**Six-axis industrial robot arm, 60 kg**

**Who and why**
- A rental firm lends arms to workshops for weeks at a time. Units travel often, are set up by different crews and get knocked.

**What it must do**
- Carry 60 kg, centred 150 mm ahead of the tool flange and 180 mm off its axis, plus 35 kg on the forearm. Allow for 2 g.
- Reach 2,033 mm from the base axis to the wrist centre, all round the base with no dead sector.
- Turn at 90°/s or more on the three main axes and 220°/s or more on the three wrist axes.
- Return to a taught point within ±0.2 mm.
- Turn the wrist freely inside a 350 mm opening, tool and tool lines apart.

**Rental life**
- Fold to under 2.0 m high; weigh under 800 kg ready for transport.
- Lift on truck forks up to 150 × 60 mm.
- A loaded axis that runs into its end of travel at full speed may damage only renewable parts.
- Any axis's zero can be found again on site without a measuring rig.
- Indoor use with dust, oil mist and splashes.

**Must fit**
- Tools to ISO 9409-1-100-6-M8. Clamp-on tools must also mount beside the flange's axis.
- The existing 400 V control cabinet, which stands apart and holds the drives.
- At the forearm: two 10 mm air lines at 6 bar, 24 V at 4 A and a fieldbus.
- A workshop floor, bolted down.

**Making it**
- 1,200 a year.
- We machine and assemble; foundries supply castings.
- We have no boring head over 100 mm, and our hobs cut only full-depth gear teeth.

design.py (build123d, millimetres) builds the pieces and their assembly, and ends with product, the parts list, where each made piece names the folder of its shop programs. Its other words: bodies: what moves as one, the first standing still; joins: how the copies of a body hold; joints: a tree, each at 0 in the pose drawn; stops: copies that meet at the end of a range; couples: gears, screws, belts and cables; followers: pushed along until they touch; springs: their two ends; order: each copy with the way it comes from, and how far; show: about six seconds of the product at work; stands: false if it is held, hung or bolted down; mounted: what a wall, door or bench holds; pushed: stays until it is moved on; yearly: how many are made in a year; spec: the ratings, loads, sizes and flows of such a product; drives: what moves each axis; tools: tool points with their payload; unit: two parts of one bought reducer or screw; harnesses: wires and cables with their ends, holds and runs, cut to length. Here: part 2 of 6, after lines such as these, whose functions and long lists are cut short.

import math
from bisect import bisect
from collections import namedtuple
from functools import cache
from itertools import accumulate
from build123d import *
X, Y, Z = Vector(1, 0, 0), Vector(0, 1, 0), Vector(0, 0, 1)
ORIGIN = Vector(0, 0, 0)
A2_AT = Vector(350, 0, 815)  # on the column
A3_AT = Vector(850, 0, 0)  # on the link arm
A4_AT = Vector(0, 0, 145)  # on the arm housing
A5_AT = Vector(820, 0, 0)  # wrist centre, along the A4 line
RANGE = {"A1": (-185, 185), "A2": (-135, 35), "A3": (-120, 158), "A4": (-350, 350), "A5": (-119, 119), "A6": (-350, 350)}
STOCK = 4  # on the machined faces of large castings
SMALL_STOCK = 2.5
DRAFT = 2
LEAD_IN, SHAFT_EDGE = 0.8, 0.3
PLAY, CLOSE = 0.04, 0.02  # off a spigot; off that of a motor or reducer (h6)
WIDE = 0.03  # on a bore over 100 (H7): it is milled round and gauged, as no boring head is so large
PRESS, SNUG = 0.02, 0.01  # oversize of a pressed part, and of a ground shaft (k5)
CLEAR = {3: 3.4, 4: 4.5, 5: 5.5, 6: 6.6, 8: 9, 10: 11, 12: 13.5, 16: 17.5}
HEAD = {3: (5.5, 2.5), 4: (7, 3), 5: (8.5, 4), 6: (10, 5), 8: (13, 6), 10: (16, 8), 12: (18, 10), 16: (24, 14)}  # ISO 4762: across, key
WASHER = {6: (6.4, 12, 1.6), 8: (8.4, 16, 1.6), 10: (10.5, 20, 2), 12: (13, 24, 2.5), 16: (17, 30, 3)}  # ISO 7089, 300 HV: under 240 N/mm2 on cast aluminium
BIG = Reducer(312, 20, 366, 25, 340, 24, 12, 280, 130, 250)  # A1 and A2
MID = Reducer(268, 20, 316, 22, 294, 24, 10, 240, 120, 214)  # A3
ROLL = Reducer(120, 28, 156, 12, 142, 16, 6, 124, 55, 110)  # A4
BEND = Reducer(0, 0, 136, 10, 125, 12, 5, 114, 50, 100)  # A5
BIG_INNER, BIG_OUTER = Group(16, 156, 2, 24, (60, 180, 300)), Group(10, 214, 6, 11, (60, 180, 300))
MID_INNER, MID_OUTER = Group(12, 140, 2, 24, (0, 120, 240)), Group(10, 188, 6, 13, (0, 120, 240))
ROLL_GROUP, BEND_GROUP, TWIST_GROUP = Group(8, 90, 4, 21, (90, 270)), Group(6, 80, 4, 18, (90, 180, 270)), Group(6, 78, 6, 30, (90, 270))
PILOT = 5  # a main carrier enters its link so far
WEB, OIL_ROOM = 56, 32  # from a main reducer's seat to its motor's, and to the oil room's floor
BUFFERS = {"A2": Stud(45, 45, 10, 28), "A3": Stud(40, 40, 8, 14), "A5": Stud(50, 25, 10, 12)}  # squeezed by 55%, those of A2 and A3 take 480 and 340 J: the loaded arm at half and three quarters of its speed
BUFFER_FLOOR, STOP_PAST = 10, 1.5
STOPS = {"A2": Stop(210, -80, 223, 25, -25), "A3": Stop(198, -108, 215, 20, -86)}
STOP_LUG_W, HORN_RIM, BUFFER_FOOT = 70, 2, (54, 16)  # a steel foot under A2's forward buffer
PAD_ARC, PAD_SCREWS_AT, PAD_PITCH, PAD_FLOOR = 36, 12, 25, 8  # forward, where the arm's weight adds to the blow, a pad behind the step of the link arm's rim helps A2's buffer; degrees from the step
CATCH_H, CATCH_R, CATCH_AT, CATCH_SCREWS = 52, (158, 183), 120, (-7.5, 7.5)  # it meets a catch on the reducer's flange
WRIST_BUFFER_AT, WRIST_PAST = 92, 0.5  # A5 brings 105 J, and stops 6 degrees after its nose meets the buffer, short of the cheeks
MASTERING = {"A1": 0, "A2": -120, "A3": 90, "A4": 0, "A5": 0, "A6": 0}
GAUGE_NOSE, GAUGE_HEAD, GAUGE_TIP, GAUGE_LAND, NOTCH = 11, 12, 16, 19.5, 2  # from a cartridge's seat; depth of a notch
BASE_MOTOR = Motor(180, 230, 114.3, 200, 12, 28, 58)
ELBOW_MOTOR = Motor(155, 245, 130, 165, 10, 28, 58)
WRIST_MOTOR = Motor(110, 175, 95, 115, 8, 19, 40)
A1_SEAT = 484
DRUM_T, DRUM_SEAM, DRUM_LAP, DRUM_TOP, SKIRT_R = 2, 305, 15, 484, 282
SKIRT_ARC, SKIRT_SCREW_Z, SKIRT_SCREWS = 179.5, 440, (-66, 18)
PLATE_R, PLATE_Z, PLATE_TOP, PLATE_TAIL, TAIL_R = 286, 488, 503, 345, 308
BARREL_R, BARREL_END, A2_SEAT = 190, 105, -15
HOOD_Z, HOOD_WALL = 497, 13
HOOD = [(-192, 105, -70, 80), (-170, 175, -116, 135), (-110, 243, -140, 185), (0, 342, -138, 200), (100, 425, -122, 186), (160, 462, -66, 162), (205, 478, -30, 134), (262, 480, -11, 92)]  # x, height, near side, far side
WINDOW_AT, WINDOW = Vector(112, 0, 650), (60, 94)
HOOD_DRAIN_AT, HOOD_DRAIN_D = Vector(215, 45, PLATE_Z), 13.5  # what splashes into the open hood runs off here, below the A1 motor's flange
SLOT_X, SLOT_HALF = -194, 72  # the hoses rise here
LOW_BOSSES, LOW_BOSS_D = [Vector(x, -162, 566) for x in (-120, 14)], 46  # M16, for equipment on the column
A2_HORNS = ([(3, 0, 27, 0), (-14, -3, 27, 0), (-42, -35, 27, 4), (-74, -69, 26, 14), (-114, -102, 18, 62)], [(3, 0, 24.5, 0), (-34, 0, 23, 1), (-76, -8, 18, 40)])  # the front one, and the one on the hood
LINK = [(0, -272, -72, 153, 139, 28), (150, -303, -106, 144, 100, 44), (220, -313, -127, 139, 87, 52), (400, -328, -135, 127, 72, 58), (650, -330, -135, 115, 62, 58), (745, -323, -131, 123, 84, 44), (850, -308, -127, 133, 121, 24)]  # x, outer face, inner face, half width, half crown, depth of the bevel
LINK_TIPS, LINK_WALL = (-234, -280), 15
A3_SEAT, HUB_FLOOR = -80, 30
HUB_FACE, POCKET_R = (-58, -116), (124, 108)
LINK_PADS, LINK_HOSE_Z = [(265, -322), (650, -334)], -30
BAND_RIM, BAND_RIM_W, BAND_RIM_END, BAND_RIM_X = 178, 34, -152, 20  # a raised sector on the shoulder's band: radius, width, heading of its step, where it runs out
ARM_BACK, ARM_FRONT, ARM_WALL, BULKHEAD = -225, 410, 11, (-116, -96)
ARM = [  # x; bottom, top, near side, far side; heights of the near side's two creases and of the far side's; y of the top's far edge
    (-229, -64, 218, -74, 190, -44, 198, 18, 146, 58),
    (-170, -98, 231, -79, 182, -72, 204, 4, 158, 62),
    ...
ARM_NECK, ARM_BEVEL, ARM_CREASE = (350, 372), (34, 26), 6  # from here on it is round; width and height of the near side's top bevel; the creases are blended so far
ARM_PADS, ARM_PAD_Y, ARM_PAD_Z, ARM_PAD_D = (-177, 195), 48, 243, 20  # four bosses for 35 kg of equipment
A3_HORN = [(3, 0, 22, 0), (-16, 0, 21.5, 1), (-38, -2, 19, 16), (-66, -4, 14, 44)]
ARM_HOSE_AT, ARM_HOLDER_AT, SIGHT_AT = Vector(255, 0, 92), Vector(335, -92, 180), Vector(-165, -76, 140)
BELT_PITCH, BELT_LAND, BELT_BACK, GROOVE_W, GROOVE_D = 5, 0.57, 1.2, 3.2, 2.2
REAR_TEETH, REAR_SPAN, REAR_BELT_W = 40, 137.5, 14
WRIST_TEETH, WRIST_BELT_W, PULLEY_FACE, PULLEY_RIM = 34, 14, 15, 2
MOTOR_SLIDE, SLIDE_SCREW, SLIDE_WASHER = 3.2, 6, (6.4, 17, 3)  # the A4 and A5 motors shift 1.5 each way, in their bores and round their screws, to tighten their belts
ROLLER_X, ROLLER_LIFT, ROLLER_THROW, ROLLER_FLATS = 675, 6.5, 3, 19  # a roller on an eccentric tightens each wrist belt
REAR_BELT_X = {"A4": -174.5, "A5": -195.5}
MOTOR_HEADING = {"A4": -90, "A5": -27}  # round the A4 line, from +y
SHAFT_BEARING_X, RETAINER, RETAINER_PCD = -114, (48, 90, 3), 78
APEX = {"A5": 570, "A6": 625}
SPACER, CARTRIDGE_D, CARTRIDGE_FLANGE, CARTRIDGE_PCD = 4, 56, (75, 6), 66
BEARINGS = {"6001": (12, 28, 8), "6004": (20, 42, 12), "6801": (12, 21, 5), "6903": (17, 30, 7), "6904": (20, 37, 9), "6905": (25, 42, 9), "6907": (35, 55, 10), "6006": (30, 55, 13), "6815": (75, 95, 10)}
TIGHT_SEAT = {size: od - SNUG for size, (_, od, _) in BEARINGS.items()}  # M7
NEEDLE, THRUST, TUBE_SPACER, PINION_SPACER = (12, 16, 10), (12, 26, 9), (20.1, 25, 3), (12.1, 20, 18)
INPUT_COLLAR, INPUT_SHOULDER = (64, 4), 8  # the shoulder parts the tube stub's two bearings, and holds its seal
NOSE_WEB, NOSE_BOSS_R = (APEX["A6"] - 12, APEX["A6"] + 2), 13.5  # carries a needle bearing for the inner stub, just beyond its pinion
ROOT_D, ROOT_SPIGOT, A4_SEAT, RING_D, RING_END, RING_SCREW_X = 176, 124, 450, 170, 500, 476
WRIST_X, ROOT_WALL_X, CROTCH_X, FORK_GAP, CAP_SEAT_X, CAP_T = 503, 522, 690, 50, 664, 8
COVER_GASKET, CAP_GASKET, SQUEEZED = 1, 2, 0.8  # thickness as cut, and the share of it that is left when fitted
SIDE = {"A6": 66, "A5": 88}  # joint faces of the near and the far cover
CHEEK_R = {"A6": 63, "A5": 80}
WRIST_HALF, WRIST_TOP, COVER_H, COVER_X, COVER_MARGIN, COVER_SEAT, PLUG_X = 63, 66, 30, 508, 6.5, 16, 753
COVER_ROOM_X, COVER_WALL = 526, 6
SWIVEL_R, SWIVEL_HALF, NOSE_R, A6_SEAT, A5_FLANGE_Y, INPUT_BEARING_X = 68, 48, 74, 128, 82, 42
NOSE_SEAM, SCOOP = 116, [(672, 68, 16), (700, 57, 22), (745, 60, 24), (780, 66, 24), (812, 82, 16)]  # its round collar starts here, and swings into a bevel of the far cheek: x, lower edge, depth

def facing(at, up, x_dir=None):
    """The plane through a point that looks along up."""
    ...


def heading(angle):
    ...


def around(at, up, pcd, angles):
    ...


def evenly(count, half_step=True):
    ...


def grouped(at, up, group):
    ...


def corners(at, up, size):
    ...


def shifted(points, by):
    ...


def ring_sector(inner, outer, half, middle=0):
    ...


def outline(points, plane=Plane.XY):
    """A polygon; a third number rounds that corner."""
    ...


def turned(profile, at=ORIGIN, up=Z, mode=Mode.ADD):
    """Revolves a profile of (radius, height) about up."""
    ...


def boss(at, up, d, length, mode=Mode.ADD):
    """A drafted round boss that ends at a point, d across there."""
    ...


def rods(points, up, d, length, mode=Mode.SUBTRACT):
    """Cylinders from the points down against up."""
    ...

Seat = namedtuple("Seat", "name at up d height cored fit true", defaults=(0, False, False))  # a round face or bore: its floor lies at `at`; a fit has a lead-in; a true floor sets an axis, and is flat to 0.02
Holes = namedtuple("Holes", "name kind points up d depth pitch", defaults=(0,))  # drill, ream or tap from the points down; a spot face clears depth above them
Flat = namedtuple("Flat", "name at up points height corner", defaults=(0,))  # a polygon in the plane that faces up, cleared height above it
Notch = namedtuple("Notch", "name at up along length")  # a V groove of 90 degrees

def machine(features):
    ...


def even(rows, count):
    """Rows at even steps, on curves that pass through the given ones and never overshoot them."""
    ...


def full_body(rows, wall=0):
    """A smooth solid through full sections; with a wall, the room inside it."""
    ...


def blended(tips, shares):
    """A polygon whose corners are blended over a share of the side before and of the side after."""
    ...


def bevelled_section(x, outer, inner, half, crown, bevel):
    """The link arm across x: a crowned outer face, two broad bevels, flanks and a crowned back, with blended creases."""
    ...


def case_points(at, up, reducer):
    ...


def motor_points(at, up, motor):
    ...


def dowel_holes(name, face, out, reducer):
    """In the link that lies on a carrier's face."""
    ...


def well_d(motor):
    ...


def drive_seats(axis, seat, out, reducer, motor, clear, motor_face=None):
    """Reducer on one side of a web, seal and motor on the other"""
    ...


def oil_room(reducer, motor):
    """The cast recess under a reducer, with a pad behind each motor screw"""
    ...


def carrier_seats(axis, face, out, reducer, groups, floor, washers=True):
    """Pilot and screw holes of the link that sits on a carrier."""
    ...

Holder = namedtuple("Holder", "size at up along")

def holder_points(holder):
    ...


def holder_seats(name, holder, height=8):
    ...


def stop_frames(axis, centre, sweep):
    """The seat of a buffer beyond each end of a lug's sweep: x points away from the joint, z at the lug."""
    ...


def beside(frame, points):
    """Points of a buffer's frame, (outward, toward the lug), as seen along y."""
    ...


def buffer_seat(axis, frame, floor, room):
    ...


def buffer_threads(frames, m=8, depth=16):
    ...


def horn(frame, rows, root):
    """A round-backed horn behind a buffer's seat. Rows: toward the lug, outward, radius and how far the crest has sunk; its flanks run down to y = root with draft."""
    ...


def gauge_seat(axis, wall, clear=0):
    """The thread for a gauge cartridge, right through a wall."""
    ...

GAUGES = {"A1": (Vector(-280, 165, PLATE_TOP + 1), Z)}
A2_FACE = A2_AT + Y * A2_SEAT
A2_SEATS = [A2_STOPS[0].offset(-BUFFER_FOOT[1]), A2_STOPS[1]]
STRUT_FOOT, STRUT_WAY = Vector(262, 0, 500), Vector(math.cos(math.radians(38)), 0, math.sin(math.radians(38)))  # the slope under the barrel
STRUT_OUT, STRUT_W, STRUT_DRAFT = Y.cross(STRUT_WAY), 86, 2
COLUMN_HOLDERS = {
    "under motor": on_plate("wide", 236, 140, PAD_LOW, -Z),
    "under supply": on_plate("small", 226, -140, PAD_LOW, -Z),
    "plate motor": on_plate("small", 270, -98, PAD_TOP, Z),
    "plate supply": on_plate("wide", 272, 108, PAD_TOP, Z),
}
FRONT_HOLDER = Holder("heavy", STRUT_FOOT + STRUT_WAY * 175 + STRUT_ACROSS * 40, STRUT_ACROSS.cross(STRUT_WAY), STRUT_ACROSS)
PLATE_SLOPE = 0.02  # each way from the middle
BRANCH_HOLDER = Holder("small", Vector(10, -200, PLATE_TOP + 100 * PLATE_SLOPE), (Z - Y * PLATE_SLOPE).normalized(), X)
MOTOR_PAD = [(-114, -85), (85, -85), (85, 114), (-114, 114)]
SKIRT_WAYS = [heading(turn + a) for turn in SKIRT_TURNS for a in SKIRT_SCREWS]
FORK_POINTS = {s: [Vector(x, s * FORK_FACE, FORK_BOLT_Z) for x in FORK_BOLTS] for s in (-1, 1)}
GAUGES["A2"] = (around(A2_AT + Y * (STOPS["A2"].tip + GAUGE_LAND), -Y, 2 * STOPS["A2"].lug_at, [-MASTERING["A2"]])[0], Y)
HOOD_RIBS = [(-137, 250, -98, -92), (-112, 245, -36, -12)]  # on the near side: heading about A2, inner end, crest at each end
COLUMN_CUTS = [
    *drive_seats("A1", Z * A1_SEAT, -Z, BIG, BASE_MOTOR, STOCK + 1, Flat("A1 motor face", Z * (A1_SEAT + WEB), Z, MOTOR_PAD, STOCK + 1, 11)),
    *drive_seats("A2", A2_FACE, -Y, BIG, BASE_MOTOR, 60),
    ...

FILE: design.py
COLUMN_JIG = [
    *buffer_threads(A2_SEATS[:1], BUFFERS["A2"].m, BUFFERS["A2"].stud - BUFFER_FOOT[1] + 3),
    *buffer_threads(A2_SEATS[1:], BUFFERS["A2"].m, BUFFERS["A2"].stud + 3),
    Holes("equipment threads", "tap", LOW_BOSSES, -Y, 16, 24),
    *(Holes("skirt threads", "tap", [w * SKIRT_R + Z * SKIRT_SCREW_Z], w, 6, 14) for w in SKIRT_WAYS),
    Holes("front holder threads", "tap", holder_points(FRONT_HOLDER), FRONT_HOLDER.up, 6, 12),
    Holes("branch holder threads", "tap", shifted(holder_points(BRANCH_HOLDER), BRANCH_HOLDER.up * -17.5), -BRANCH_HOLDER.up, 6, 20),
    Holes("hood drain", "drill", [HOOD_DRAIN_AT], -Z, HOOD_DRAIN_D, 33),
]
PLATE_BOLTS = Holes("clamping holes", "drill", [Vector(x, s * y, PLATE_TOP + 5) for x, y in ((130, 215), (-278, 140)) for s in (-1, 1)], Z, 9, 24)


def hood_rows(rows):
    return [(x, HOOD_Z - h, HOOD_Z + h, near, far, 6, 2.6) for x, h, near, far in rows]


def strut_outline(y, inset=0):
    low = STRUT_FOOT - STRUT_OUT * inset
    high = low + STRUT_WAY * 250
    end = high + STRUT_WAY * 70 - STRUT_OUT * 22  # it runs out in the barrel
    return outline([(215, low.Z), (low.X, low.Z), (high.X, high.Z), (end.X, end.Z), (A2_AT.X, A2_AT.Z), (215, A2_AT.Z)], facing(Y * y, -Y))


@cache
def column_body():
    with BuildPart() as plate:
        with BuildSketch(Plane.XY.offset(PLATE_Z)):
            Circle(PLATE_R)
            with Locations((TAIL_R - PLATE_TAIL, 0)):
                Circle(TAIL_R)
        extrude(amount=30)
        extrude(outline([(-300, PLATE_Z), (300, PLATE_Z), (300, PLATE_TOP), (0, PLATE_TOP + 300 * PLATE_SLOPE), (-300, PLATE_TOP)], Plane.YZ), 400, both=True, mode=Mode.INTERSECT)
    with BuildPart() as part:
        add(full_body(hood_rows(HOOD)))
        split(bisect_by=Plane.XY.offset(HOOD_Z - 3))
        add(plate.part)
        turned([(0, PLATE_Z + 6), (186, PLATE_Z + 6), (177, 517, 4), (0, 524)])  # over the A1 reducer's screws
        turned([(0, A2_SEAT - STOCK), (BARREL_R - 1, A2_SEAT - STOCK), (BARREL_R, 0), (BARREL_R - 2, 60, 300), (BARREL_R - 9, BARREL_END, 10), (0, BARREL_END)], A2_AT, Y)
        loft([strut_outline(A2_SEAT + 3, 0.4), strut_outline(0), strut_outline(STRUT_W, STRUT_DRAFT)], ruled=True)
        extrude(outline(beside(A2_SEATS[0], [(20, 0), (20, -10), (-60, -90), (-50, 0)]), facing(ORIGIN, -Y)), 3 - A2_SEAT - STOCK, -Y, taper=DRAFT)  # ties the front horn to the strut
        add([horn(f, rows, 0) for f, rows in zip(A2_SEATS, A2_HORNS)])
        ear = facing(A2_AT + Y, -Y, around(ORIGIN, -Y, 2, [-MASTERING["A2"]])[0])  # for the gauge
        extrude(outline([(BARREL_R - 10, -22), (STOPS["A2"].lug_at + 14, -14, 9), (STOPS["A2"].lug_at + 14, 14, 9), (BARREL_R - 10, 22)], ear), 1 + GAUGE_TIP - GAUGES["A2"][0].Y, -Y, taper=DRAFT)
        for angle, start, *crests in HOOD_RIBS:
            way = around(ORIGIN, -Y, 2, [angle])[0]
            loft([outline([(-13, 0), (13, 0), (10, y), (-10, y)], Plane(origin=A2_AT + way * r, x_dir=Y.cross(way), z_dir=way)) for r, y in zip((start, start + 75), crests)])
        for s, points in FORK_POINTS.items():
            for p in points:
                boss(p + Y * s * STOCK, Y * s, 44, 110)
        for p in LOW_BOSSES:
            turned([(0, 0), (LOW_BOSS_D / 2, 0, 4), (LOW_BOSS_D / 2 + 5, -50), (0, -50)], p, -Y)
    return part.part


@cache
def column_pads():
    """Bosses and lugs below the plate."""
    with BuildPart() as part:
        boss(Z * (A1_SEAT - STOCK), -Z, BIG.od, 12)
        for h in (h for h in COLUMN_HOLDERS.values() if h.up.Z < 0):
            boss(h.at + h.up * SMALL_STOCK, h.up, 68, 12)
        for w in SKIRT_WAYS:
            lug = outline([(SKIRT_R + 3, PLATE_Z + 4), (SKIRT_R - 13, PLATE_Z + 4), (SKIRT_R - 8, SKIRT_SCREW_Z - 12), (SKIRT_R + 3, SKIRT_SCREW_Z - 12)], Plane(origin=ORIGIN, x_dir=w, z_dir=w.cross(Z)))
            extrude(lug, 14, both=True)
    return part.part


@cache
def column_openings():
    """Where the A1 motor goes in, and the two hose windows."""
    with BuildPart() as part:
        extrude(outline([(-146, -101, 45), (101, -101, 25), (101, 136, 25), (-146, 136, 40)], Plane.XY.offset(580)), 440, Z)
        with BuildSketch(facing(WINDOW_AT, -Y)):
            SlotOverall(WINDOW[1], WINDOW[0], rotation=90)
        extrude(amount=230, both=True, taper=1.2)
    return part.part


@cache
def column_room():
    deck = A1_SEAT + WEB
    with BuildPart() as part:
        add(full_body(hood_rows([(-166, 178, *HOOD[1][2:]), *HOOD[2:5], (160, 462, -90, HOOD[5][3]), (246, 478, -60, 104)]), HOOD_WALL))
        turned([(0, 0), (400, 0), (400, PLATE_TOP + 16), (150, PLATE_TOP + 16), (130, deck - 4), (0, deck - 4)], mode=Mode.SUBTRACT)
        extrude(outline([(x * 0.98, y * 0.98, 12) for x, y in MOTOR_PAD], Plane.XY.offset(PLATE_TOP)), deck + STOCK - PLATE_TOP, Z, mode=Mode.SUBTRACT)
        low, high = (STRUT_FOOT + STRUT_WAY * s - STRUT_OUT * 15 for s in (20, 165))
        extrude(outline([(200, low.Z), (low.X, low.Z), (high.X, high.Z, 5), (high.X - 60, high.Z + 76), (200, 760)], facing(Y * 16, -Y)), 54, Y)  # hollow of the strut
        turned([(0, -200), (268, -200), (268, 14), (BARREL_R - 4, 14), (BARREL_R - 4, 250), (0, 250)], A2_AT, Y, Mode.SUBTRACT)
        extrude(outline([(88, -200), (88, -116), (175, -28, 100), (262, 5), (262, -200)]), 800, Z, mode=Mode.SUBTRACT)
    return part.part


@cache
def barrel_room():
    floor = A2_SEAT + WEB + STOCK
    with BuildPart() as part:
        turned([(0, floor), (BARREL_R - 30, floor, 8), (BARREL_R - 25, 170), (0, 170)], A2_AT, Y)
        for w in around(ORIGIN, Y, 2, evenly(8)):  # ribs round the motor
            rib = outline([(126, floor - 1), (BARREL_R - 20, floor - 1), (BARREL_R - 20, BARREL_END - 4)], Plane(origin=A2_AT, x_dir=w, z_dir=w.cross(Y)))
            extrude(rib, 6, both=True, mode=Mode.SUBTRACT)
        add(facing(A2_FACE, -Y) * oil_room(BIG, BASE_MOTOR))
    return part.part


def hose_slot():
    with BuildPart() as part:
        extrude(outline([(-PLATE_TAIL - 10, -SLOT_HALF), (SLOT_X, -SLOT_HALF, 15), (SLOT_X, SLOT_HALF, 15), (-PLATE_TAIL - 10, SLOT_HALF)], Plane.XY.offset(PLATE_Z - 12)), 36, Z)
    return part.part


def make_rotating_column():
    with BuildPart() as part:
        add(column_body())
        add(column_pads())
        add(column_openings(), mode=Mode.SUBTRACT)
        add(column_room(), mode=Mode.SUBTRACT)
        add(facing(Z * A1_SEAT, -Z) * oil_room(BIG, BASE_MOTOR), mode=Mode.SUBTRACT)
        add(barrel_room(), mode=Mode.SUBTRACT)
        add(hose_slot(), mode=Mode.SUBTRACT)
        machine([*COLUMN_CUTS, *COLUMN_JIG, PLATE_BOLTS])
    return part.part


# ======== Link arm

LINK_HUBS = [(ORIGIN, A2_SEAT - BIG.height, BIG), (A3_AT, A3_SEAT - MID.height, MID)]  # centre, y of the carrier's face, reducer
LINK_HOLDERS = {
    "shoulder motor": Holder("small", Vector(78, LINK_HUBS[0][1] - HUB_FLOOR, 0), -Y, X),
    "elbow motor": Holder("wide", Vector(A3_AT.X - 74, LINK_HUBS[1][1] - HUB_FLOOR, 0), -Y, X),  # only guides: the hose turns and slides in it
    "lower supply": Holder("wide", Vector(*LINK_PADS[0], LINK_HOSE_Z), -Y, X),
    "upper supply": Holder("sliding", Vector(*LINK_PADS[1], LINK_HOSE_Z), -Y, X),  # only guides, too
}
LUG_X = {"A2": STOPS["A2"].lug_at, "A3": A3_AT.X - STOPS["A3"].lug_at}
BAND_R, PAD_W = LINK[0][3] + 3, BAND_RIM_W - 2
PAD_PLANE = facing(Y * (HUB_FACE[0] - BAND_RIM_W / 2), -Y, around(ORIGIN, -Y, 2, [BAND_RIM_END - PAD_SCREWS_AT])[0])
PAD_POINTS = [Vector(BAND_R, s * PAD_PITCH / 2) for s in (-1, 1)]
LINK_JIG = [Holes("stop pad threads", "tap", [PAD_PLANE.from_local_coords(p) for p in PAD_POINTS], PAD_PLANE.x_dir, 6, 14)]
LINK_CUTS = [
    *(Seat(f"{a} lug tip", Vector(x, STOPS[a].tip, 0), Y, 96, SMALL_STOCK + 1) for a, x in LUG_X.items()),
    *(Notch(f"{a} notch", Vector(x, STOPS[a].tip, 0), Y, X, 30) for a, x in LUG_X.items()),
    *carrier_seats("A2", Y * LINK_HUBS[0][1], -Y, BIG, (BIG_INNER, BIG_OUTER), HUB_FLOOR),
    *carrier_seats("A3", A3_AT + Y * LINK_HUBS[1][1], -Y, MID, (MID_INNER, MID_OUTER), HUB_FLOOR),
    *(Seat("supply pad", Vector(x, y, 0), -Y, 74, 4) for x, y in LINK_PADS),
    *(f for name, h in LINK_HOLDERS.items() for f in holder_seats(name, h, 9 if "elbow" in name else 4)),
]
LINK_BOLTS = Holes("clamping holes", "drill", [centre + Y * y for centre, y, _ in LINK_HUBS], Y, 9, HUB_FLOOR)


def round_end(row, tip, way):
    """Rows that close the link arm round a joint."""
    x, outer, inner, half, crown, bevel = row
    turns = [heading(a) for a in (10, 20, 30, 40, 50, 60, 68, 76, 84)]
    return [(x + way * half * t.Y, outer + (tip - outer) * t.Y + 8 * t.Y**40, inner, half * t.X, crown * t.X**1.15, bevel) for t in turns]


@cache
def link_body():
    rows = [*round_end(LINK[0], LINK_TIPS[0], -1)[::-1], *LINK, *round_end(LINK[-1], LINK_TIPS[1], 1)]
    with BuildPart() as part:
        add(Solid.make_loft([bevelled_section(*r) for r in even(rows, 56)]))
        for (centre, _, _), y, row in zip(LINK_HUBS, HUB_FACE, (LINK[0], LINK[-1])):  # bands round the reducers
            turned([(0, 0), (row[3] + 3, 0, 2), (row[3] + 3, 42, 6), (row[3] - 12, 56), (0, 56)], centre + Y * y, -Y)
        way = around(ORIGIN, -Y, 2, [BAND_RIM_END])[0]
        rim = outline([(LINK[0][3], HUB_FACE[0]), (BAND_RIM, HUB_FACE[0], 3), (BAND_RIM - 2, HUB_FACE[0] - BAND_RIM_W, 6), (LINK[0][3], HUB_FACE[0] - BAND_RIM_W - 10)], Plane(origin=ORIGIN, x_dir=way, z_dir=way.cross(Y)))
        add(split(revolve(rim, Axis(ORIGIN, -Y), 90, mode=Mode.PRIVATE), Plane.YZ.offset(BAND_RIM_X), Keep.BOTTOM, mode=Mode.PRIVATE))
        for (a, x), (flare, root) in zip(LUG_X.items(), ((-114, 56), (-131, 30))):  # stop lugs, flared toward the wall
            half, lug, tip = STOP_LUG_W / 2, STOPS[a].lug, STOPS[a].tip
            raw, bevel = tip + SMALL_STOCK + 1, 21 * (a == "A3")  # the bevel passes the arm housing's ring lug
            top = [*[(x + half, raw - bevel)] * bool(bevel), (x + half - bevel, raw), (x - half, raw)]
            under = A2_SEAT - BIG.flange - CATCH_H - 4
            gussets = [(x - half, under), (LINK[0][3] - 7, under), (LINK[0][3] - 7, -143), (x + half + 30, -143), (x + half, -95)]  # to the shoulder's band, and along the arm
            plan = extrude(outline(top + (gussets if a == "A2" else [(x - half, -143), (x + half, -143)])), root + 1, both=True, taper=DRAFT, mode=Mode.PRIVATE)
            side = [(-145, root), (flare, lug), (tip + 5, lug), (tip + 5, -lug), (flare, -lug), (-145, -root)]
            add(plan & extrude(outline(side, Plane.YZ.offset(x)), 3 * half, both=True, mode=Mode.PRIVATE))
        for x, y in LINK_PADS:
            pad = outline([(x - 36, y + 16), (x - 32, y - SMALL_STOCK), (x + 32, y - SMALL_STOCK), (x + 36, y + 16)])
            extrude(pad, 17, Z, taper=DRAFT)
            extrude(pad, 17 - LINK_HOSE_Z, -Z, taper=DRAFT)
    return part.part


@cache
def link_room():
    rows = [(x, outer + LINK_WALL, min(inner, -112) - LINK_WALL, half - LINK_WALL, crown - 8, bevel - 8) for x, outer, inner, half, crown, bevel in even(LINK, 24)[2:-2]]
    with BuildPart() as part:
        add(Solid.make_loft([bevelled_section(*r) for r in rows]))
        extrude(outline([(140, -100), (LUG_X["A2"] + 90, -100), (LUG_X["A2"] + 90, -142), (LUG_X["A2"] + 35, -160, 30), (140, -160)]), LINK[0][3], both=True, mode=Mode.SUBTRACT)  # a thick wall takes the stop lug's blow to both flanks
        for (centre, y, reducer), r in zip(LINK_HUBS, POCKET_R):
            floor = -y + HUB_FLOOR + 2
            turned([(0, 0), (reducer.body / 2 + 20, 0), (reducer.body / 2 + 20, floor + 6, 20), (0, floor + 6)], centre, -Y, Mode.SUBTRACT)
            turned([(0, floor - 5), (44, floor - 5), (47, floor), (r, floor, 4), (r + 8, 350), (0, 350)], centre, -Y)
    return part.part


@cache
def hub_rooms():
    """Where the reducers enter the link arm."""
    with BuildPart() as part:
        for centre, y, reducer in LINK_HUBS:
            floor = -y - PILOT - STOCK
            turned([(0, floor - 90), (reducer.body / 2 + 6, floor - 90), (reducer.body / 2 + 3, floor), (50, floor), (48, -y + 6), (0, -y + 6)], centre, -Y)
    return part.part


def make_link_arm():
    with BuildPart() as part:
        add(link_body())
        add(link_room(), mode=Mode.SUBTRACT)
        add(hub_rooms(), mode=Mode.SUBTRACT)
        machine([*LINK_CUTS, *LINK_JIG, LINK_BOLTS])
    return part.part


PAD_SEATS = shifted(PAD_POINTS, X * PAD_FLOOR)
PAD_CUTS = [Holes("counterbores", "spot", PAD_SEATS, X, WASHER[6][1] + 1, BAND_RIM - BAND_R - PAD_FLOOR), Holes("screw holes", "drill", PAD_SEATS, X, CLEAR[6], PAD_FLOOR + 2)]


def stop_pad_outline():
    return ring_sector(BAND_R + 0.1, BAND_RIM, PAD_ARC / 2, PAD_SCREWS_AT - PAD_ARC / 2)


def make_stop_pad():  # lies on the link arm's band, against the step of its rim
    with BuildPart() as part:
        extrude(stop_pad_outline(), PAD_W / 2, both=True)
        machine(PAD_CUTS)
    return part.part


CATCH_FACE = 360 - RANGE["A2"][1] - STOP_PAST + BAND_RIM_END - PAD_ARC
CATCH_POINTS = around(Z * (CATCH_H - BIG.m), Z, BIG.pcd, CATCH_SCREWS)
CATCH_CUTS = [Holes("counterbores", "spot", CATCH_POINTS, Z, HEAD[BIG.m][0] + 1, BIG.m), Holes("screw holes", "drill", CATCH_POINTS, Z, CLEAR[BIG.m], CATCH_H - BIG.m + 1)]


def pad_catch_outline():
    return ring_sector(*CATCH_R, CATCH_FACE - CATCH_AT)


def make_pad_catch():  # screwed on with two of the A2 reducer's screws
    with BuildPart() as part:
        extrude(pad_catch_outline(), CATCH_H, Z)
        machine(CATCH_CUTS)
    return part.part


# ======== Arm housing

A3_FACE = Y * A3_SEAT
A3_STOPS = stop_frames("A3", ORIGIN, [a - 180 for a in RANGE["A3"]])
REAR_MOTORS = {"A6": A4_AT + X * ARM_BACK, **{a: around(A4_AT + X * ARM_BACK, X, 2 * REAR_SPAN, [h])[0] for a, h in MOTOR_HEADING.items()}}
REAR_WALL = 13
ARM_HOLDERS = {"hose bracket": Holder(None, ARM_HOLDER_AT, -Y, X), "arm motor": Holder("small", Vector(20, 98, 175), Y, X)}
FOREARM_HOLDER, BRACKET_T = Holder("wide", Vector(342, -163, 156), Z, heading(48)), 4
GAUGES["A3"] = (around(Y * (STOPS["A3"].tip + GAUGE_LAND), -Y, 410, [MASTERING["A3"] - 180])[0], Y)
RING_LUG = [(-104, 122), (-120, 140), (-88, 163), (-74, 146)]  # cast on the near side, above the reducer
RETAINER_POINTS = around(A4_AT + X * SHAFT_BEARING_X, -X, RETAINER_PCD, (60, 180, 300))
WRIST_SCREWS, UNIT_SCREWS = ([a for k, a in enumerate(evenly(ROLL.count)) if (k % 4 == 0) == unit] for unit in (False, True))  # twelve hold the A4 reducer on the arm, four hold it between root and ring
GAUGE_LUG, GAUGE_LUG_BACK = [(-75, -140), (-22, -222, 16), (22, -222, 16), (75, -140)], -47
SIGHT_D, HOSE_HOLE, GLAND_Y = 44, 55, 88
KEY_HOLE_AT = Vector(-206, 0, 221)  # a key reaches the A6 coupling's set screw here

ARM_CUTS = [
    *drive_seats("A3", A3_FACE, -Y, MID, ELBOW_MOTOR, 22),
    *(buffer_seat("A3", f, STOPS["A3"].tip, 22) for f in A3_STOPS),
    *(Seat("rest face", f.origin - f.z_dir * 8 - Y * (BUFFERS["A3"].d / 2 - 2), -Y, 40, 4) for f in A3_STOPS),  # it lies on these while its far side is cut
    *gauge_seat("A3", 9, 21),
    *(f for name, h in ARM_HOLDERS.items() for f in holder_seats(name, h)),
    Seat("sight cap face", SIGHT_AT, -Y, SIGHT_D + 14, 8),
    Seat("belt sight hole", SIGHT_AT + Y * 22, -Y, SIGHT_D, 22, 0, True),
    *(Seat("gland face", ARM_HOSE_AT + Y * s * GLAND_Y, Y * s, HOSE_HOLE + 24, SMALL_STOCK + 1) for s in (-1, 1)),
    *(Seat("hose hole", ARM_HOSE_AT + Y * s * 40, Y * s, HOSE_HOLE, GLAND_Y - 40, 0, True) for s in (-1, 1)),
    Flat("motor face", X * ARM_BACK, -X, [(-90, -235), (205, -235), (205, 85), (-90, 85)], STOCK + 2),
    *(Seat(f"{a} motor bore", p + X * (REAR_WALL + 1), -X, WRIST_MOTOR.spigot + MOTOR_SLIDE * (a in REAR_BELT_X), REAR_WALL + 1, WRIST_MOTOR.spigot - 2 * STOCK, True) for a, p in REAR_MOTORS.items()),
    *(Holes(f"{a} motor threads", "tap", motor_points(p, -X, WRIST_MOTOR), -X, SLIDE_SCREW if a in REAR_BELT_X else WRIST_MOTOR.m, REAR_WALL + 3) for a, p in REAR_MOTORS.items()),
    Seat("shaft bearing face", A4_AT + X * SHAFT_BEARING_X, -X, RETAINER[1] + 2, SHAFT_BEARING_X - BULKHEAD[0] + 1, 46),
    Seat("shaft bearing seat", A4_AT + X * (SHAFT_BEARING_X + BEARINGS["6907"][2]), -X, TIGHT_SEAT["6907"], BEARINGS["6907"][2], 46, True),
    Seat("wrist face", A4_AT + X * ARM_FRONT, X, ROOT_D + 10, STOCK + 2, ROOT_SPIGOT - 12, true=True),
    Seat("wrist pilot", A4_AT + X * (ARM_FRONT - 6), X, ROOT_SPIGOT + WIDE, 6, ROOT_SPIGOT - 12, True),
    Holes("wrist threads", "tap", around(A4_AT + X * ARM_FRONT, X, ROLL.pcd, WRIST_SCREWS), X, ROLL.m, 17),
    *(Flat("equipment pad", Vector(x, s * (ARM_PAD_Y - 16), ARM_PAD_Z + 11), Y * s, [(-32, -11), (32, -11), (32, 11), (-32, 11)], 32, 10.5) for x in ARM_PADS for s in (-1, 1)),
]
ARM_JIG = [
    Holes("equipment threads", "tap", [Vector(x, s * ARM_PAD_Y, ARM_PAD_Z) for x in ARM_PADS for s in (-1, 1)], Z, 8, 16),
    Holes("key hole", "tap", [KEY_HOLE_AT + Z * 4], Z, 10, 20),
    Holes("retainer threads", "tap", RETAINER_POINTS, -X, 5, 11),
    *buffer_threads(A3_STOPS, BUFFERS["A3"].m, BUFFERS["A3"].stud + 3),
]
ARM_BOLTS = Holes("clamping holes", "drill", [Vector(x, -75, -180) for x in (-32, 32)], -Y, 9, 30)
ARM_TIES = Holes("clamping holes", "drill", [Vector(x, -61, z) for x, z in ((45, -193), (32, -212))], X, 9, 92)


def arm_corners(low, top, near, far, near_low, near_high, far_low, far_high, shoulder):
    """Ten corners (y, z) of the arm: ridge, top bevel, near side, keel bevel, keel, and up the far side."""
    slope, edge = math.tan(math.radians(DRAFT + 0.5)), near + ARM_BEVEL[0]
    return [(0, top), (edge, min(near_high + ARM_BEVEL[1], top + edge * slope)), (near, near_high), (near, near_low), (edge, low - edge * slope), (0, low), (shoulder, low + shoulder * slope), (far, far_low), (far, far_high), (shoulder, top - shoulder * slope)]


@cache
def arm_sections():
    """Rows of x, roundness and corners, from the motor face to the neck."""
    r = (ROOT_D / 2 - 3) / math.cos(math.pi / 10)
    neck = [c for a in evenly(10, False) for c in (-r * heading(a).Y, A4_AT.Z + r * heading(a).X)]
    rows = [(x, max((x - ARM[-2][0]) / (ARM_NECK[0] - ARM[-2][0]), 0) ** 2, *(c for p in arm_corners(*row) for c in p)) for x, *row in ARM]
    return even(rows + [(x, 1, *neck) for x in ARM_NECK], 35)


def arm_section(k, wall=0, x=None):
    """The arm across x, or the room inside it."""
    rows = arm_sections()
    row, before, after = rows[k], rows[max(k - 1, 0)], rows[min(k + 1, len(rows) - 1)]
    points = lambda r: [Vector(0, y, z) for y, z in zip(r[2::2], r[3::2])]
    tips, drift = points(row), [(b - a) / (after[0] - before[0]) for a, b in zip(points(before), points(after))]
    inward = [X.cross(b - a).normalized() for a, b in zip(tips, tips[1:] + tips)]
    depths = [wall * math.hypot(1, n.dot(a + b) / 2) for n, a, b in zip(inward, drift, drift[1:] + drift)]
    for i, n in enumerate(inward):
        mitre = (inward[i - 1] + n).normalized()
        tips[i] += X * (row[0] if x is None else x) + mitre * (depths[i - 1] + depths[i]) / 2 / mitre.dot(n)
    share = lambda a, b: (1 - row[1]) * min(ARM_CREASE / (b - a).length, 0.4) + row[1] * 0.47
    return blended(tips, [(share(tips[i - 1], p), share(p, tips[(i + 1) % len(tips)])) for i, p in enumerate(tips)])


def arm_skin():
    return Solid.make_loft([arm_section(k) for k in range(len(arm_sections()))])


def arm_hollow():
    """The core's body: flat facets from crease to crease"""
    creases = (arm_section(k, ARM_WALL - 1).edges().filter_by(GeomType.BEZIER) for k in range(0, len(arm_sections()), 2))
    return Solid.make_loft([Wire.make_polygon([blend @ 0.5 for blend in ring]) for ring in creases], ruled=True)


def pad_boss(x, side):
    """A round boss on the top bevel, with a gusset down to the crease."""
    ovals = []
    for z, y, across, along in ((196, ARM_PAD_Y + 8, 26, 15), (ARM_PAD_Z + SMALL_STOCK, ARM_PAD_Y, ARM_PAD_D / 2 + 1, ARM_PAD_D / 2)):
        ovals.append(Wire([Edge.make_ellipse(across, along, Plane(origin=(x, side * y, z), x_dir=-Y * side, z_dir=Z))]))
    return Solid.make_loft(ovals, ruled=True)


@cache
def arm_body():
    with BuildPart() as part:
        add(arm_skin())
        turned([(0, ARM_NECK[0]), (ROOT_D / 2 - 7, ARM_NECK[0]), (ROOT_D / 2, ARM_NECK[0] + 14), (ROOT_D / 2, ARM_FRONT + STOCK), (0, ARM_FRONT + STOCK)], A4_AT, X)
        turned([(0, A3_SEAT - 18), (MID.od / 2 + 10, A3_SEAT - 18, 4), (MID.od / 2 + 14, 0), (MID.od / 2 + 12, 30, 25), (0, 30)], ORIGIN, Y)
        add([horn(f, A3_HORN, -45) for f in A3_STOPS])
        extrude(outline(RING_LUG, facing(Y * -70, -Y)), 24, -Y, taper=5)
        extrude(outline(GAUGE_LUG, facing(Y * GAUGE_LUG_BACK, -Y)), GAUGE_LUG_BACK - A3_SEAT - 5, -Y, taper=DRAFT)
        add([pad_boss(x, s) for x in ARM_PADS for s in (-1, 1)])
        for h in ARM_HOLDERS.values():
            boss(h.at + h.up * SMALL_STOCK, h.up, 68, 70)
        for s in (-1, 1):
            boss(ARM_HOSE_AT + Y * s * (GLAND_Y + SMALL_STOCK), Y * s, HOSE_HOLE + 14, 50)
    return part.part


@cache
def arm_room():
    with BuildPart() as part:
        add(arm_hollow())
        split(bisect_by=Plane.YZ.offset(ARM_BACK + REAR_WALL))
        rods([A4_AT + X * (ARM_FRONT - 26)], X, ROOT_D - 2 * ARM_WALL - 10, 20, Mode.ADD)
        well = well_d(ELBOW_MOTOR) / 2
        turned([(0, -150), (MID.od / 2 + 2, -150), (MID.od / 2 + 2, -44), (well + 12, -30), (well + 13, 12), (well + 21, 36), (well + 33, 200), (0, 200)], ORIGIN, Y, Mode.SUBTRACT)  # waisted, to pass the outer shaft by 6
        extrude(outline([(-100, 100), (45, 100), (45, 250), (-100, 250)], Plane.YZ.offset(BULKHEAD[0])), BULKHEAD[1] - BULKHEAD[0], X, mode=Mode.SUBTRACT)
        for f in A3_STOPS:  # metal from each horn to the reducer's ring
            extrude(outline(beside(f, [(-60, 7), (26, 7), (20, -45), (-80, -45)]), facing(Y * -62, -Y)), 40, -Y, mode=Mode.SUBTRACT)
        rods([ARM_HOSE_AT - Y * (GLAND_Y - 6)], -Y, HOSE_HOLE - 2 * STOCK, 50, Mode.ADD)
        for h in ARM_HOLDERS.values():
            rods([h.at], h.up, 66, 22)
        for x in ARM_PADS:  # a rib under each pair of bosses takes their threads, and feeds them as they freeze
            extrude(outline([(x - 13, 260), (x - 10, ARM_PAD_Z - 40, 6), (x + 10, ARM_PAD_Z - 40, 6), (x + 13, 260)], Plane.XZ), ARM_PAD_Y + 16, both=True, mode=Mode.SUBTRACT)
        rods(shifted(REAR_MOTORS.values(), X * -20), -X, WRIST_MOTOR.spigot - 2 * STOCK, 36, Mode.ADD)
        rods([A4_AT + X * (BULKHEAD[1] + 2)], X, 47, 24, Mode.ADD)
        rods([A4_AT + X * (ARM_FRONT + 20)], X, ROOT_SPIGOT - 2 * STOCK, 50, Mode.ADD)
    return part.part


@cache
def elbow_room():
    floor, well = A3_SEAT + WEB + STOCK, well_d(ELBOW_MOTOR) / 2
    with BuildPart() as part:
        turned([(0, floor), (well + 1, floor, 4), (well + 2, 15), (well + 9, 35), (well + 19, 170), (0, 170)], ORIGIN, Y)  # well for the A3 motor
        add(facing(A3_FACE, -Y) * oil_room(MID, ELBOW_MOTOR))
    return part.part


def make_arm_housing():
    with BuildPart() as part:
        add(arm_body())
        add(arm_room(), mode=Mode.SUBTRACT)
        add(elbow_room(), mode=Mode.SUBTRACT)
        machine([*ARM_CUTS, *ARM_JIG, ARM_BOLTS, ARM_TIES])
    return part.part


def retainer_blank():
    with BuildSketch() as sketch:
        Circle(RETAINER[1] / 2)
        Circle(RETAINER[0] / 2, mode=Mode.SUBTRACT)
        with PolarLocations(RETAINER_PCD / 2, len(RETAINER_POINTS), 60):
            Circle(CLEAR[5] / 2, mode=Mode.SUBTRACT)
    return sketch.face()


def make_bearing_retainer():  # clamps the outer shaft's bearing in the bulkhead
    with BuildPart() as part:
        extrude(retainer_blank(), RETAINER[2], Z)
    return part.part


# ======== Wrist housings: x along the A4 line, from A3

OUT = {"A6": -Y, "A5": Y}  # the side on which each belt runs
ROOT_PROFILE = [
    (30, -5), (ROOT_SPIGOT / 2 - LEAD_IN, -5), ((ROOT_SPIGOT - CLOSE) / 2, -4), ((ROOT_SPIGOT - CLOSE) / 2, 0), (ROOT_D / 2 - 1, 0), (ROOT_D / 2, 1),
    (ROOT_D / 2, A4_SEAT - ARM_FRONT - 2), (ROOT_D / 2 - 2, A4_SEAT - ARM_FRONT), (ROLL.spigot / 2 + LEAD_IN, A4_SEAT - ARM_FRONT),
    ((ROLL.spigot + WIDE) / 2, A4_SEAT - ARM_FRONT - LEAD_IN), ((ROLL.spigot + WIDE) / 2, 8), (30, 8),
]
ROOT_CUTS = [
    Holes("screw holes", "drill", around(Z * (A4_SEAT - ARM_FRONT), Z, ROLL.pcd, WRIST_SCREWS), Z, CLEAR[ROLL.m], A4_SEAT - ARM_FRONT + 1),
    Holes("threads", "tap", around(Z * (A4_SEAT - ARM_FRONT), Z, ROLL.pcd, UNIT_SCREWS), Z, ROLL.m, 17),
]
RING_L = RING_END - A4_SEAT
RING_PROFILE = [
    (ROLL.od / 2 + 0.2, 0.5), (RING_D / 2, 0.5), (RING_D / 2, RING_L - 2), (RING_D / 2 - 2, RING_L),
    (ROLL.body / 2 + 1, RING_L), (ROLL.body / 2 + 1, ROLL.flange), (ROLL.od / 2 + 0.2, ROLL.flange),
]
GAUGES["A4"] = (Vector(RING_END + GAUGE_LAND, 0, -78), X)
RING_CUTS = [
    Holes("counterbores", "spot", case_points(Z * (RING_SCREW_X - A4_SEAT), Z, ROLL), Z, 11, RING_END - RING_SCREW_X),
    Holes("screw holes", "drill", case_points(Z * (RING_SCREW_X - A4_SEAT), Z, ROLL), Z, CLEAR[ROLL.m], 15),
    Notch("A4 notch", Vector(0, GAUGES["A4"][0].Z, RING_L), Z, Y, 6),
]


def make_wrist_root():
    with BuildPart() as part:
        turned(ROOT_PROFILE)
        machine(ROOT_CUTS)
    return part.part


def make_root_ring():
    with BuildPart() as part:
        turned(RING_PROFILE)
        machine(RING_CUTS)
    return part.part


def cheek_outline(plane, start, half, radius, corner):
    """A wrist cheek: parallel as far as the crotch, then flaring to a round end about A5."""
    reach = math.hypot(A5_AT.X - CROTCH_X, half)
    touch = A5_AT + heading(180 - math.degrees(math.asin(half / reach) + math.acos(radius / reach))) * radius
    waist = [(CROTCH_X, half)] if radius > half else []
    with BuildSketch() as sketch:
        with BuildLine():
            Polyline(touch, *waist, (start, half), (start, -half), *[(x, -z) for x, z in waist], (touch.X, -touch.Y))
            ThreePointArc((touch.X, -touch.Y), (A5_AT.X + radius, 0), touch)
        make_face()
        fillet(sketch.vertices().group_by(Axis.X)[0], corner)
        if waist:
            fillet(sketch.vertices().filter_by_position(Axis.X, CROTCH_X - 1, CROTCH_X + 1), 400)
    return plane * sketch.face()


def cover_points(axis):
    """Thirteen screws round a cover's edge, in its own plane."""
    r, front = CHEEK_R[axis] - COVER_MARGIN, (0, 52, -52, 104, -104) if axis == "A5" else (0, 60, -60)
    rows = [Vector(x, s * (WRIST_HALF - COVER_MARGIN), 0) for x in ((572, 644, 716, 788) if axis == "A6" else (566, 626, 686)) for s in (-1, 1)]
    return [*(Vector(COVER_X + COVER_MARGIN, s * 30, 0) for s in (-1, 1)), *rows, *around(A5_AT, Z, 2 * r, front)]


def cover_plane(axis):
    return facing(OUT[axis] * SIDE[axis], OUT[axis])


def cartridge_points(x, axis, y):
    return around(X * x + OUT[axis] * y, OUT[axis], CARTRIDGE_PCD, evenly(4))


def plug_seats(plugs, wall):
    return [f for p, w in plugs for f in (Holes("grease plug face", "spot", [p], w, 19, 4), Holes("grease plug thread", "tap", [p], w, 12, wall, 1.5))]


def pitch_radius(teeth):
    return teeth * BELT_PITCH / (2 * math.pi)


ROLLER_R = BEARINGS["6903"][1] / 2 + BELT_BACK  # to the belt's cords


def roller_runs(axis, y):
    """Slope and length of the belt from each pulley to a roller at y."""
    both = pitch_radius(WRIST_TEETH) + ROLLER_R
    runs = [(x, math.sqrt(x * x + y * y - both * both)) for x in (ROLLER_X - APEX[axis], A5_AT.X - ROLLER_X)]
    return [(math.atan2(both, length) - math.atan2(y, x), length) for x, length in runs]


def roller_at(axis):
    """Where the roller takes up one tooth of belt, in the cover's plane."""
    both, taut = pitch_radius(WRIST_TEETH) + ROLLER_R, A5_AT.X - APEX[axis] + BELT_PITCH
    slack = lambda k: taut - sum(both * slope + length for slope, length in roller_runs(axis, k / 100))
    return Vector(ROLLER_X, bisect(range(4000), 0, key=slack) / 100)


CAP_SIZE, CAP_POINTS = (2 * FORK_GAP - 6, 130), corners(X * CAP_SEAT_X, X, (80, 116))
CAP_X, CAP_WALL, CAP_WINDOW = CAP_SEAT_X + CAP_GASKET * SQUEEZED, 18, [(-34, -56, 10), (34, -56, 10), (34, 56, 10), (-34, 56, 10)]
WRIST_PLUGS = [(Vector(600, 0, s * (WRIST_TOP + 1)), Z * s) for s in (1, -1)]  # the bevel gears' grease is filled and drained here
GAUGES["A5"] = (Vector(758, -SIDE["A6"], 0), -Y)  # behind the near cover's plug
INPUT_X = A4_SEAT + ROLL.height
WRIST_CUTS = [
    *(Flat(f"{a} cover face", OUT[a] * SIDE[a], OUT[a], [(WRIST_X - 15, -95), (915, -95), (915, 95), (WRIST_X - 15, 95)], SMALL_STOCK + 1) for a in SIDE),
    *(Seat(f"{a} cartridge recess", X * APEX[a] + OUT[a] * (SIDE[a] - CARTRIDGE_FLANGE[1]), OUT[a], CARTRIDGE_FLANGE[0] + 1, CARTRIDGE_FLANGE[1], 48) for a in SIDE),
    *(Seat(f"{a} cartridge bore", X * APEX[a] + OUT[a] * 33, OUT[a], CARTRIDGE_D, SIDE[a] - CARTRIDGE_FLANGE[1] - 33, 48, True) for a in SIDE),
    *(Holes(f"{a} cartridge threads", "tap", cartridge_points(APEX[a], a, SIDE[a] - CARTRIDGE_FLANGE[1]), OUT[a], 4, 12) for a in SIDE),
    *(Holes(f"{a} cover threads", "tap", [cover_plane(a).from_local_coords(p) for p in cover_points(a)], OUT[a], 5, 11) for a in SIDE),
    *(Holes(f"{a} roller thread", "tap", [cover_plane(a).from_local_coords(roller_at(a) + X * ROLLER_THROW)], OUT[a], 6, 11) for a in SIDE),
    Seat("trunnion way", A5_AT - Y * (FORK_GAP - 1), -Y, 88, SIDE["A6"] - FORK_GAP + 1, 80),
    Seat("trunnion bearing seat", A5_AT - Y * (SIDE["A6"] - BEARINGS["6815"][2]), -Y, TIGHT_SEAT["6815"], BEARINGS["6815"][2], 88, True),
    Seat("A5 reducer recess", A5_AT + Y * (A5_FLANGE_Y - BEND.flange), Y, BEND.od + 1, SIDE["A5"] - A5_FLANGE_Y + BEND.flange, BEND.body - 8, true=True),
    Seat("A5 reducer bore", A5_AT + Y * (FORK_GAP - 1), Y, BEND.body + WIDE, A5_FLANGE_Y - BEND.flange - FORK_GAP + 1, BEND.body - 8, True),
    Holes("A5 case threads", "tap", case_points(A5_AT + Y * (A5_FLANGE_Y - BEND.flange), Y, BEND), Y, BEND.m, 12),
    Seat("root face", X * WRIST_X, -X, 240, SMALL_STOCK + 2, 34),
    Seat("A4 pilot", X * INPUT_X, -X, ROLL.out + WIDE, INPUT_X - WRIST_X, 48, True, True),
    Seat("input cartridge recess", X * (INPUT_X + INPUT_COLLAR[1]), -X, INPUT_COLLAR[0] + 1, INPUT_COLLAR[1], 48),
    Seat("input cartridge bore", X * (ROOT_WALL_X + 1), -X, CARTRIDGE_D, ROOT_WALL_X + 1 - INPUT_X - INPUT_COLLAR[1], 48, True),
    Seat("nose bearing seat", X * (NOSE_WEB[0] + 1 + NEEDLE[2]), -X, NEEDLE[1] - PRESS, 1 + NEEDLE[2], 0, True),  # in line with the input cartridge's bore, in one holding
    Holes("nose way", "drill", [X * NOSE_WEB[0]], -X, NEEDLE[0] + 1, NOSE_WEB[1] + 1 - NOSE_WEB[0]),
    dowel_holes("A4", X * INPUT_X, X, ROLL),
    Holes("A4 screw holes", "drill", grouped(X * INPUT_X, -X, ROLL_GROUP), -X, CLEAR[ROLL_GROUP.m], 18),
    Flat("cap seat", X * CAP_SEAT_X, X, [(i * (FORK_GAP - 2), j * 80) for i, j in ((-1, -1), (1, -1), (1, 1), (-1, 1))], SMALL_STOCK + 1),
    Holes("A4 screw faces", "spot", grouped(X * (ROOT_WALL_X - 1), X, ROLL_GROUP), X, WASHER[ROLL_GROUP.m][1] + 2, 4),
    Flat("A4 gauge face", Z * -(WRIST_TOP + 1), -Z, [(GAUGES["A4"][0].X + x, y) for x, y in ((0, -26), (22, -26), (22, 26), (0, 26))], 24, 10.5),
    Holes("A4 gauge thread", "tap", [Vector(WRIST_X, 0, GAUGES["A4"][0].Z)], -X, 8, GAUGES["A4"][0].X - WRIST_X + 3),
    *gauge_seat("A5", SIDE["A6"] - FORK_GAP),
    *(Flat("grease plug face", p, w, [(-15, -15), (15, -15), (15, 15), (-15, 15)], 4) for p, w in WRIST_PLUGS),
]
WRIST_JIG = [Holes("cap threads", "tap", CAP_POINTS, X, 5, 12), *(f for f in plug_seats(WRIST_PLUGS, 16) if f.kind == "tap")]


def cheek_scoop(side):
    """A bevel on the far cheek's inner edge, where the swivel's collar comes in."""
    wedges = [[(FORK_GAP - 3, side * (high - 3)), (FORK_GAP + deep, side * (high + deep)), (FORK_GAP + deep, side * 110), (FORK_GAP - 3, side * 110)] for _, high, deep in SCOOP]
    return Solid.make_loft([outline(w, Plane.YZ.offset(x)).outer_wire() for w, (x, _, _) in zip(wedges, SCOOP)], ruled=True)


@cache
def wrist_body():
    start = WRIST_X - SMALL_STOCK
    sections = [(-SIDE["A6"] - SMALL_STOCK, WRIST_HALF - 1, CHEEK_R["A6"], 30), (-15, WRIST_TOP - 0.5, 72, 8), (40, WRIST_TOP, CHEEK_R["A5"], 9), (SIDE["A5"] + SMALL_STOCK, WRIST_HALF, CHEEK_R["A5"], 32)]  # its rear corners blend into the covers'
    with BuildPart() as part:
        loft([cheek_outline(facing(Y * y, -Y), start - 0.5, *sizes) for y, *sizes in sections])
        for p, w in WRIST_PLUGS:
            boss(p + w * 2, w, 25, 9)
        x, _, z = GAUGES["A4"][0]
        extrude(outline([(start - 1, -13), (x + 3, -13), (x + 3, 13), (start - 1, 13)], Plane.XY.offset(16 - WRIST_TOP)), 26 - WRIST_TOP - z, -Z, taper=DRAFT)  # lug for the gauge
        split(bisect_by=Plane.YZ.offset(start))
        add([cheek_scoop(s) for s in (-1, 1)], mode=Mode.SUBTRACT)
    return part.part


@cache
def wrist_room():
    with BuildPart() as part:
        extrude(outline([(CAP_SEAT_X + SMALL_STOCK, -FORK_GAP, 2), (930, -FORK_GAP), (930, FORK_GAP), (CAP_SEAT_X + SMALL_STOCK, FORK_GAP, 2)]), 100, both=True)
        extrude(outline([(-42, -57, 16), (56, -57, 16), (56, 57, 16), (-42, 57, 16)], Plane.YZ.offset(ROOT_WALL_X)), CAP_SEAT_X - CAP_WALL - ROOT_WALL_X, X)  # bevel gear room
        extrude(outline(CAP_WINDOW, Plane.YZ.offset(CAP_SEAT_X - CAP_WALL - 1)), CAP_WALL + SMALL_STOCK + 2, X)
        web = [(58, -22), (58, 22), (-NOSE_BOSS_R, NOSE_BOSS_R - 1, 12), (-NOSE_BOSS_R, 1 - NOSE_BOSS_R, 12)]
        extrude(outline(web, Plane.YZ.offset(NOSE_WEB[0])), NOSE_WEB[1] - NOSE_WEB[0], X, mode=Mode.SUBTRACT)
        for a in SIDE:
            rods([X * APEX[a] + OUT[a] * (SIDE[a] + 10)], OUT[a], CARTRIDGE_D - 2 * SMALL_STOCK, SIDE[a] - 20, Mode.ADD)
        rods([A5_AT - Y * (SIDE["A6"] + 10)], -Y, 83, 40, Mode.ADD)
        rods([A5_AT + Y * (SIDE["A5"] + 10)], Y, BEND.body - 2 * SMALL_STOCK, 60, Mode.ADD)
        rods([X * (WRIST_X - 10)], -X, CARTRIDGE_D - 2 * SMALL_STOCK, 40, Mode.ADD)
    return part.part


def make_wrist_body():
    with BuildPart() as part:
        add(wrist_body())
        add(wrist_room(), mode=Mode.SUBTRACT)
        machine(WRIST_CUTS + WRIST_JIG)
    return part.part


PLUG_D = 34


def cover_cuts(axis):
    seats = shifted(cover_points(axis), Z * COVER_SEAT)
    return [
        Flat("joint face", ORIGIN, -Z, [(COVER_X - 15, -95), (915, -95), (915, 95), (COVER_X - 15, 95)], SMALL_STOCK + 1),
        Holes("screw notches", "spot", seats, Z, 14, COVER_H - COVER_SEAT),
        Holes("screw holes", "drill", cover_points(axis), -Z, CLEAR[5], COVER_SEAT + 1),
        Seat("plug recess", Vector(PLUG_X, 0, COVER_H - 1.5), Z, PLUG_D + 8, 2),
        Seat("belt sight hole", Vector(PLUG_X, 0, COVER_H - 8), Z, PLUG_D, 6.5, 0, True),
    ]


@cache
def cover_casting(axis):
    tip = A5_AT.X + CHEEK_R[axis]
    with BuildPart() as part:
        extrude(cheek_outline(Plane.XY.offset(-SMALL_STOCK), COVER_X, WRIST_HALF - 0.5, CHEEK_R[axis] - 0.5, 30), COVER_H + 10, Z, taper=3)
        extrude(outline([(COVER_X - 5, -10), (tip + 5, -10), (tip + 5, COVER_H - 13), (tip - 40, COVER_H, 120), (COVER_X - 5, COVER_H)], Plane.XZ), 100, both=True, mode=Mode.INTERSECT)
        fillet([e for e in part.edges() if e.bounding_box().min.Z > 5 and (e.geom_type != GeomType.LINE or e.center().X < COVER_X + 5 or abs(e.center().Y) > 1)], 11)
        room = extrude(cheek_outline(Plane.XY.offset(-SMALL_STOCK), COVER_ROOM_X, 45, CHEEK_R[axis] - 18, 20), COVER_H + SMALL_STOCK - COVER_WALL, Z, taper=3, mode=Mode.PRIVATE)
        add(room.solid().fillet(12, room.faces().sort_by(Axis.Z)[-1].edges()), mode=Mode.SUBTRACT)
    return part.part


def wrist_cover(axis):
    with BuildPart() as part:
        add(cover_casting(axis))
        machine(cover_cuts(axis))
    return part.part


def make_near_cover():
    return wrist_cover("A6")


def make_far_cover():
    return wrist_cover("A5")


def wrist_stop(side):
    """The seat of an A5 buffer on the fork cap, square to the swivel's nose as it arrives."""
    along, beyond = (heading(RANGE["A5"][1] + WRIST_PAST + turn) for turn in (0, 90))
    seat = A5_AT + along * WRIST_BUFFER_AT + beyond * (NOSE_R + BUFFERS["A5"].length)
    return facing(Vector(0, side * seat.Y, seat.X - CAP_X), Vector(0, -side * beyond.Y, -beyond.X))


A5_STOPS, CAP_HOLES = [wrist_stop(s) for s in (-1, 1)], [Vector(p.Y, p.Z) for p in CAP_POINTS]
CAP_JIG = [*(Holes("buffer thread", "tap", [f.origin], f.z_dir, BUFFERS["A5"].m, BUFFERS["A5"].stud + 3) for f in A5_STOPS), Holes("screw holes", "drill", shifted(CAP_HOLES, Z * CAP_T), Z, CLEAR[5], CAP_T + 1)]


def fork_cap_section():
    """A flange, and a roof whose slopes carry the buffers."""
    seat, down = A5_STOPS[1].origin, A5_STOPS[1].y_dir
    eaves, ridge = (seat + down * s * (BUFFERS["A5"].d / 2) for s in (1, -1))
    half = [(CAP_SIZE[1] / 2, 0), (CAP_SIZE[1] / 2, CAP_T), (eaves.Y, CAP_T), (eaves.Y, eaves.Z), (ridge.Y, ridge.Z)]
    return half + [(-y, z) for y, z in half[::-1]]


def screw_cuts(points):
    return [Pos(p) * Face(Wire.make_circle(CLEAR[5] / 2)) for p in points]


def cover_gasket_blank(axis):
    edge, room = cheek_outline(Plane.XY, COVER_X, WRIST_HALF - 0.5, CHEEK_R[axis] - 0.5, 30), cheek_outline(Plane.XY, COVER_ROOM_X, 45, CHEEK_R[axis] - 18, 20)
    return (edge - [room, *screw_cuts(cover_points(axis))]).face()


def cap_gasket_blank():
    with BuildSketch() as sketch:
        RectangleRounded(*CAP_SIZE, 2)
        add([outline(CAP_WINDOW), *screw_cuts(CAP_HOLES)], mode=Mode.SUBTRACT)
    return sketch.face()


def gasket(blank, thickness):
    with BuildPart() as part:
        extrude(blank, thickness, Z)
    return part.part


def make_near_gasket():
    return gasket(cover_gasket_blank("A6"), COVER_GASKET)


def make_far_gasket():
    return gasket(cover_gasket_blank("A5"), COVER_GASKET)


def make_cap_gasket():
    return gasket(cap_gasket_blank(), CAP_GASKET)
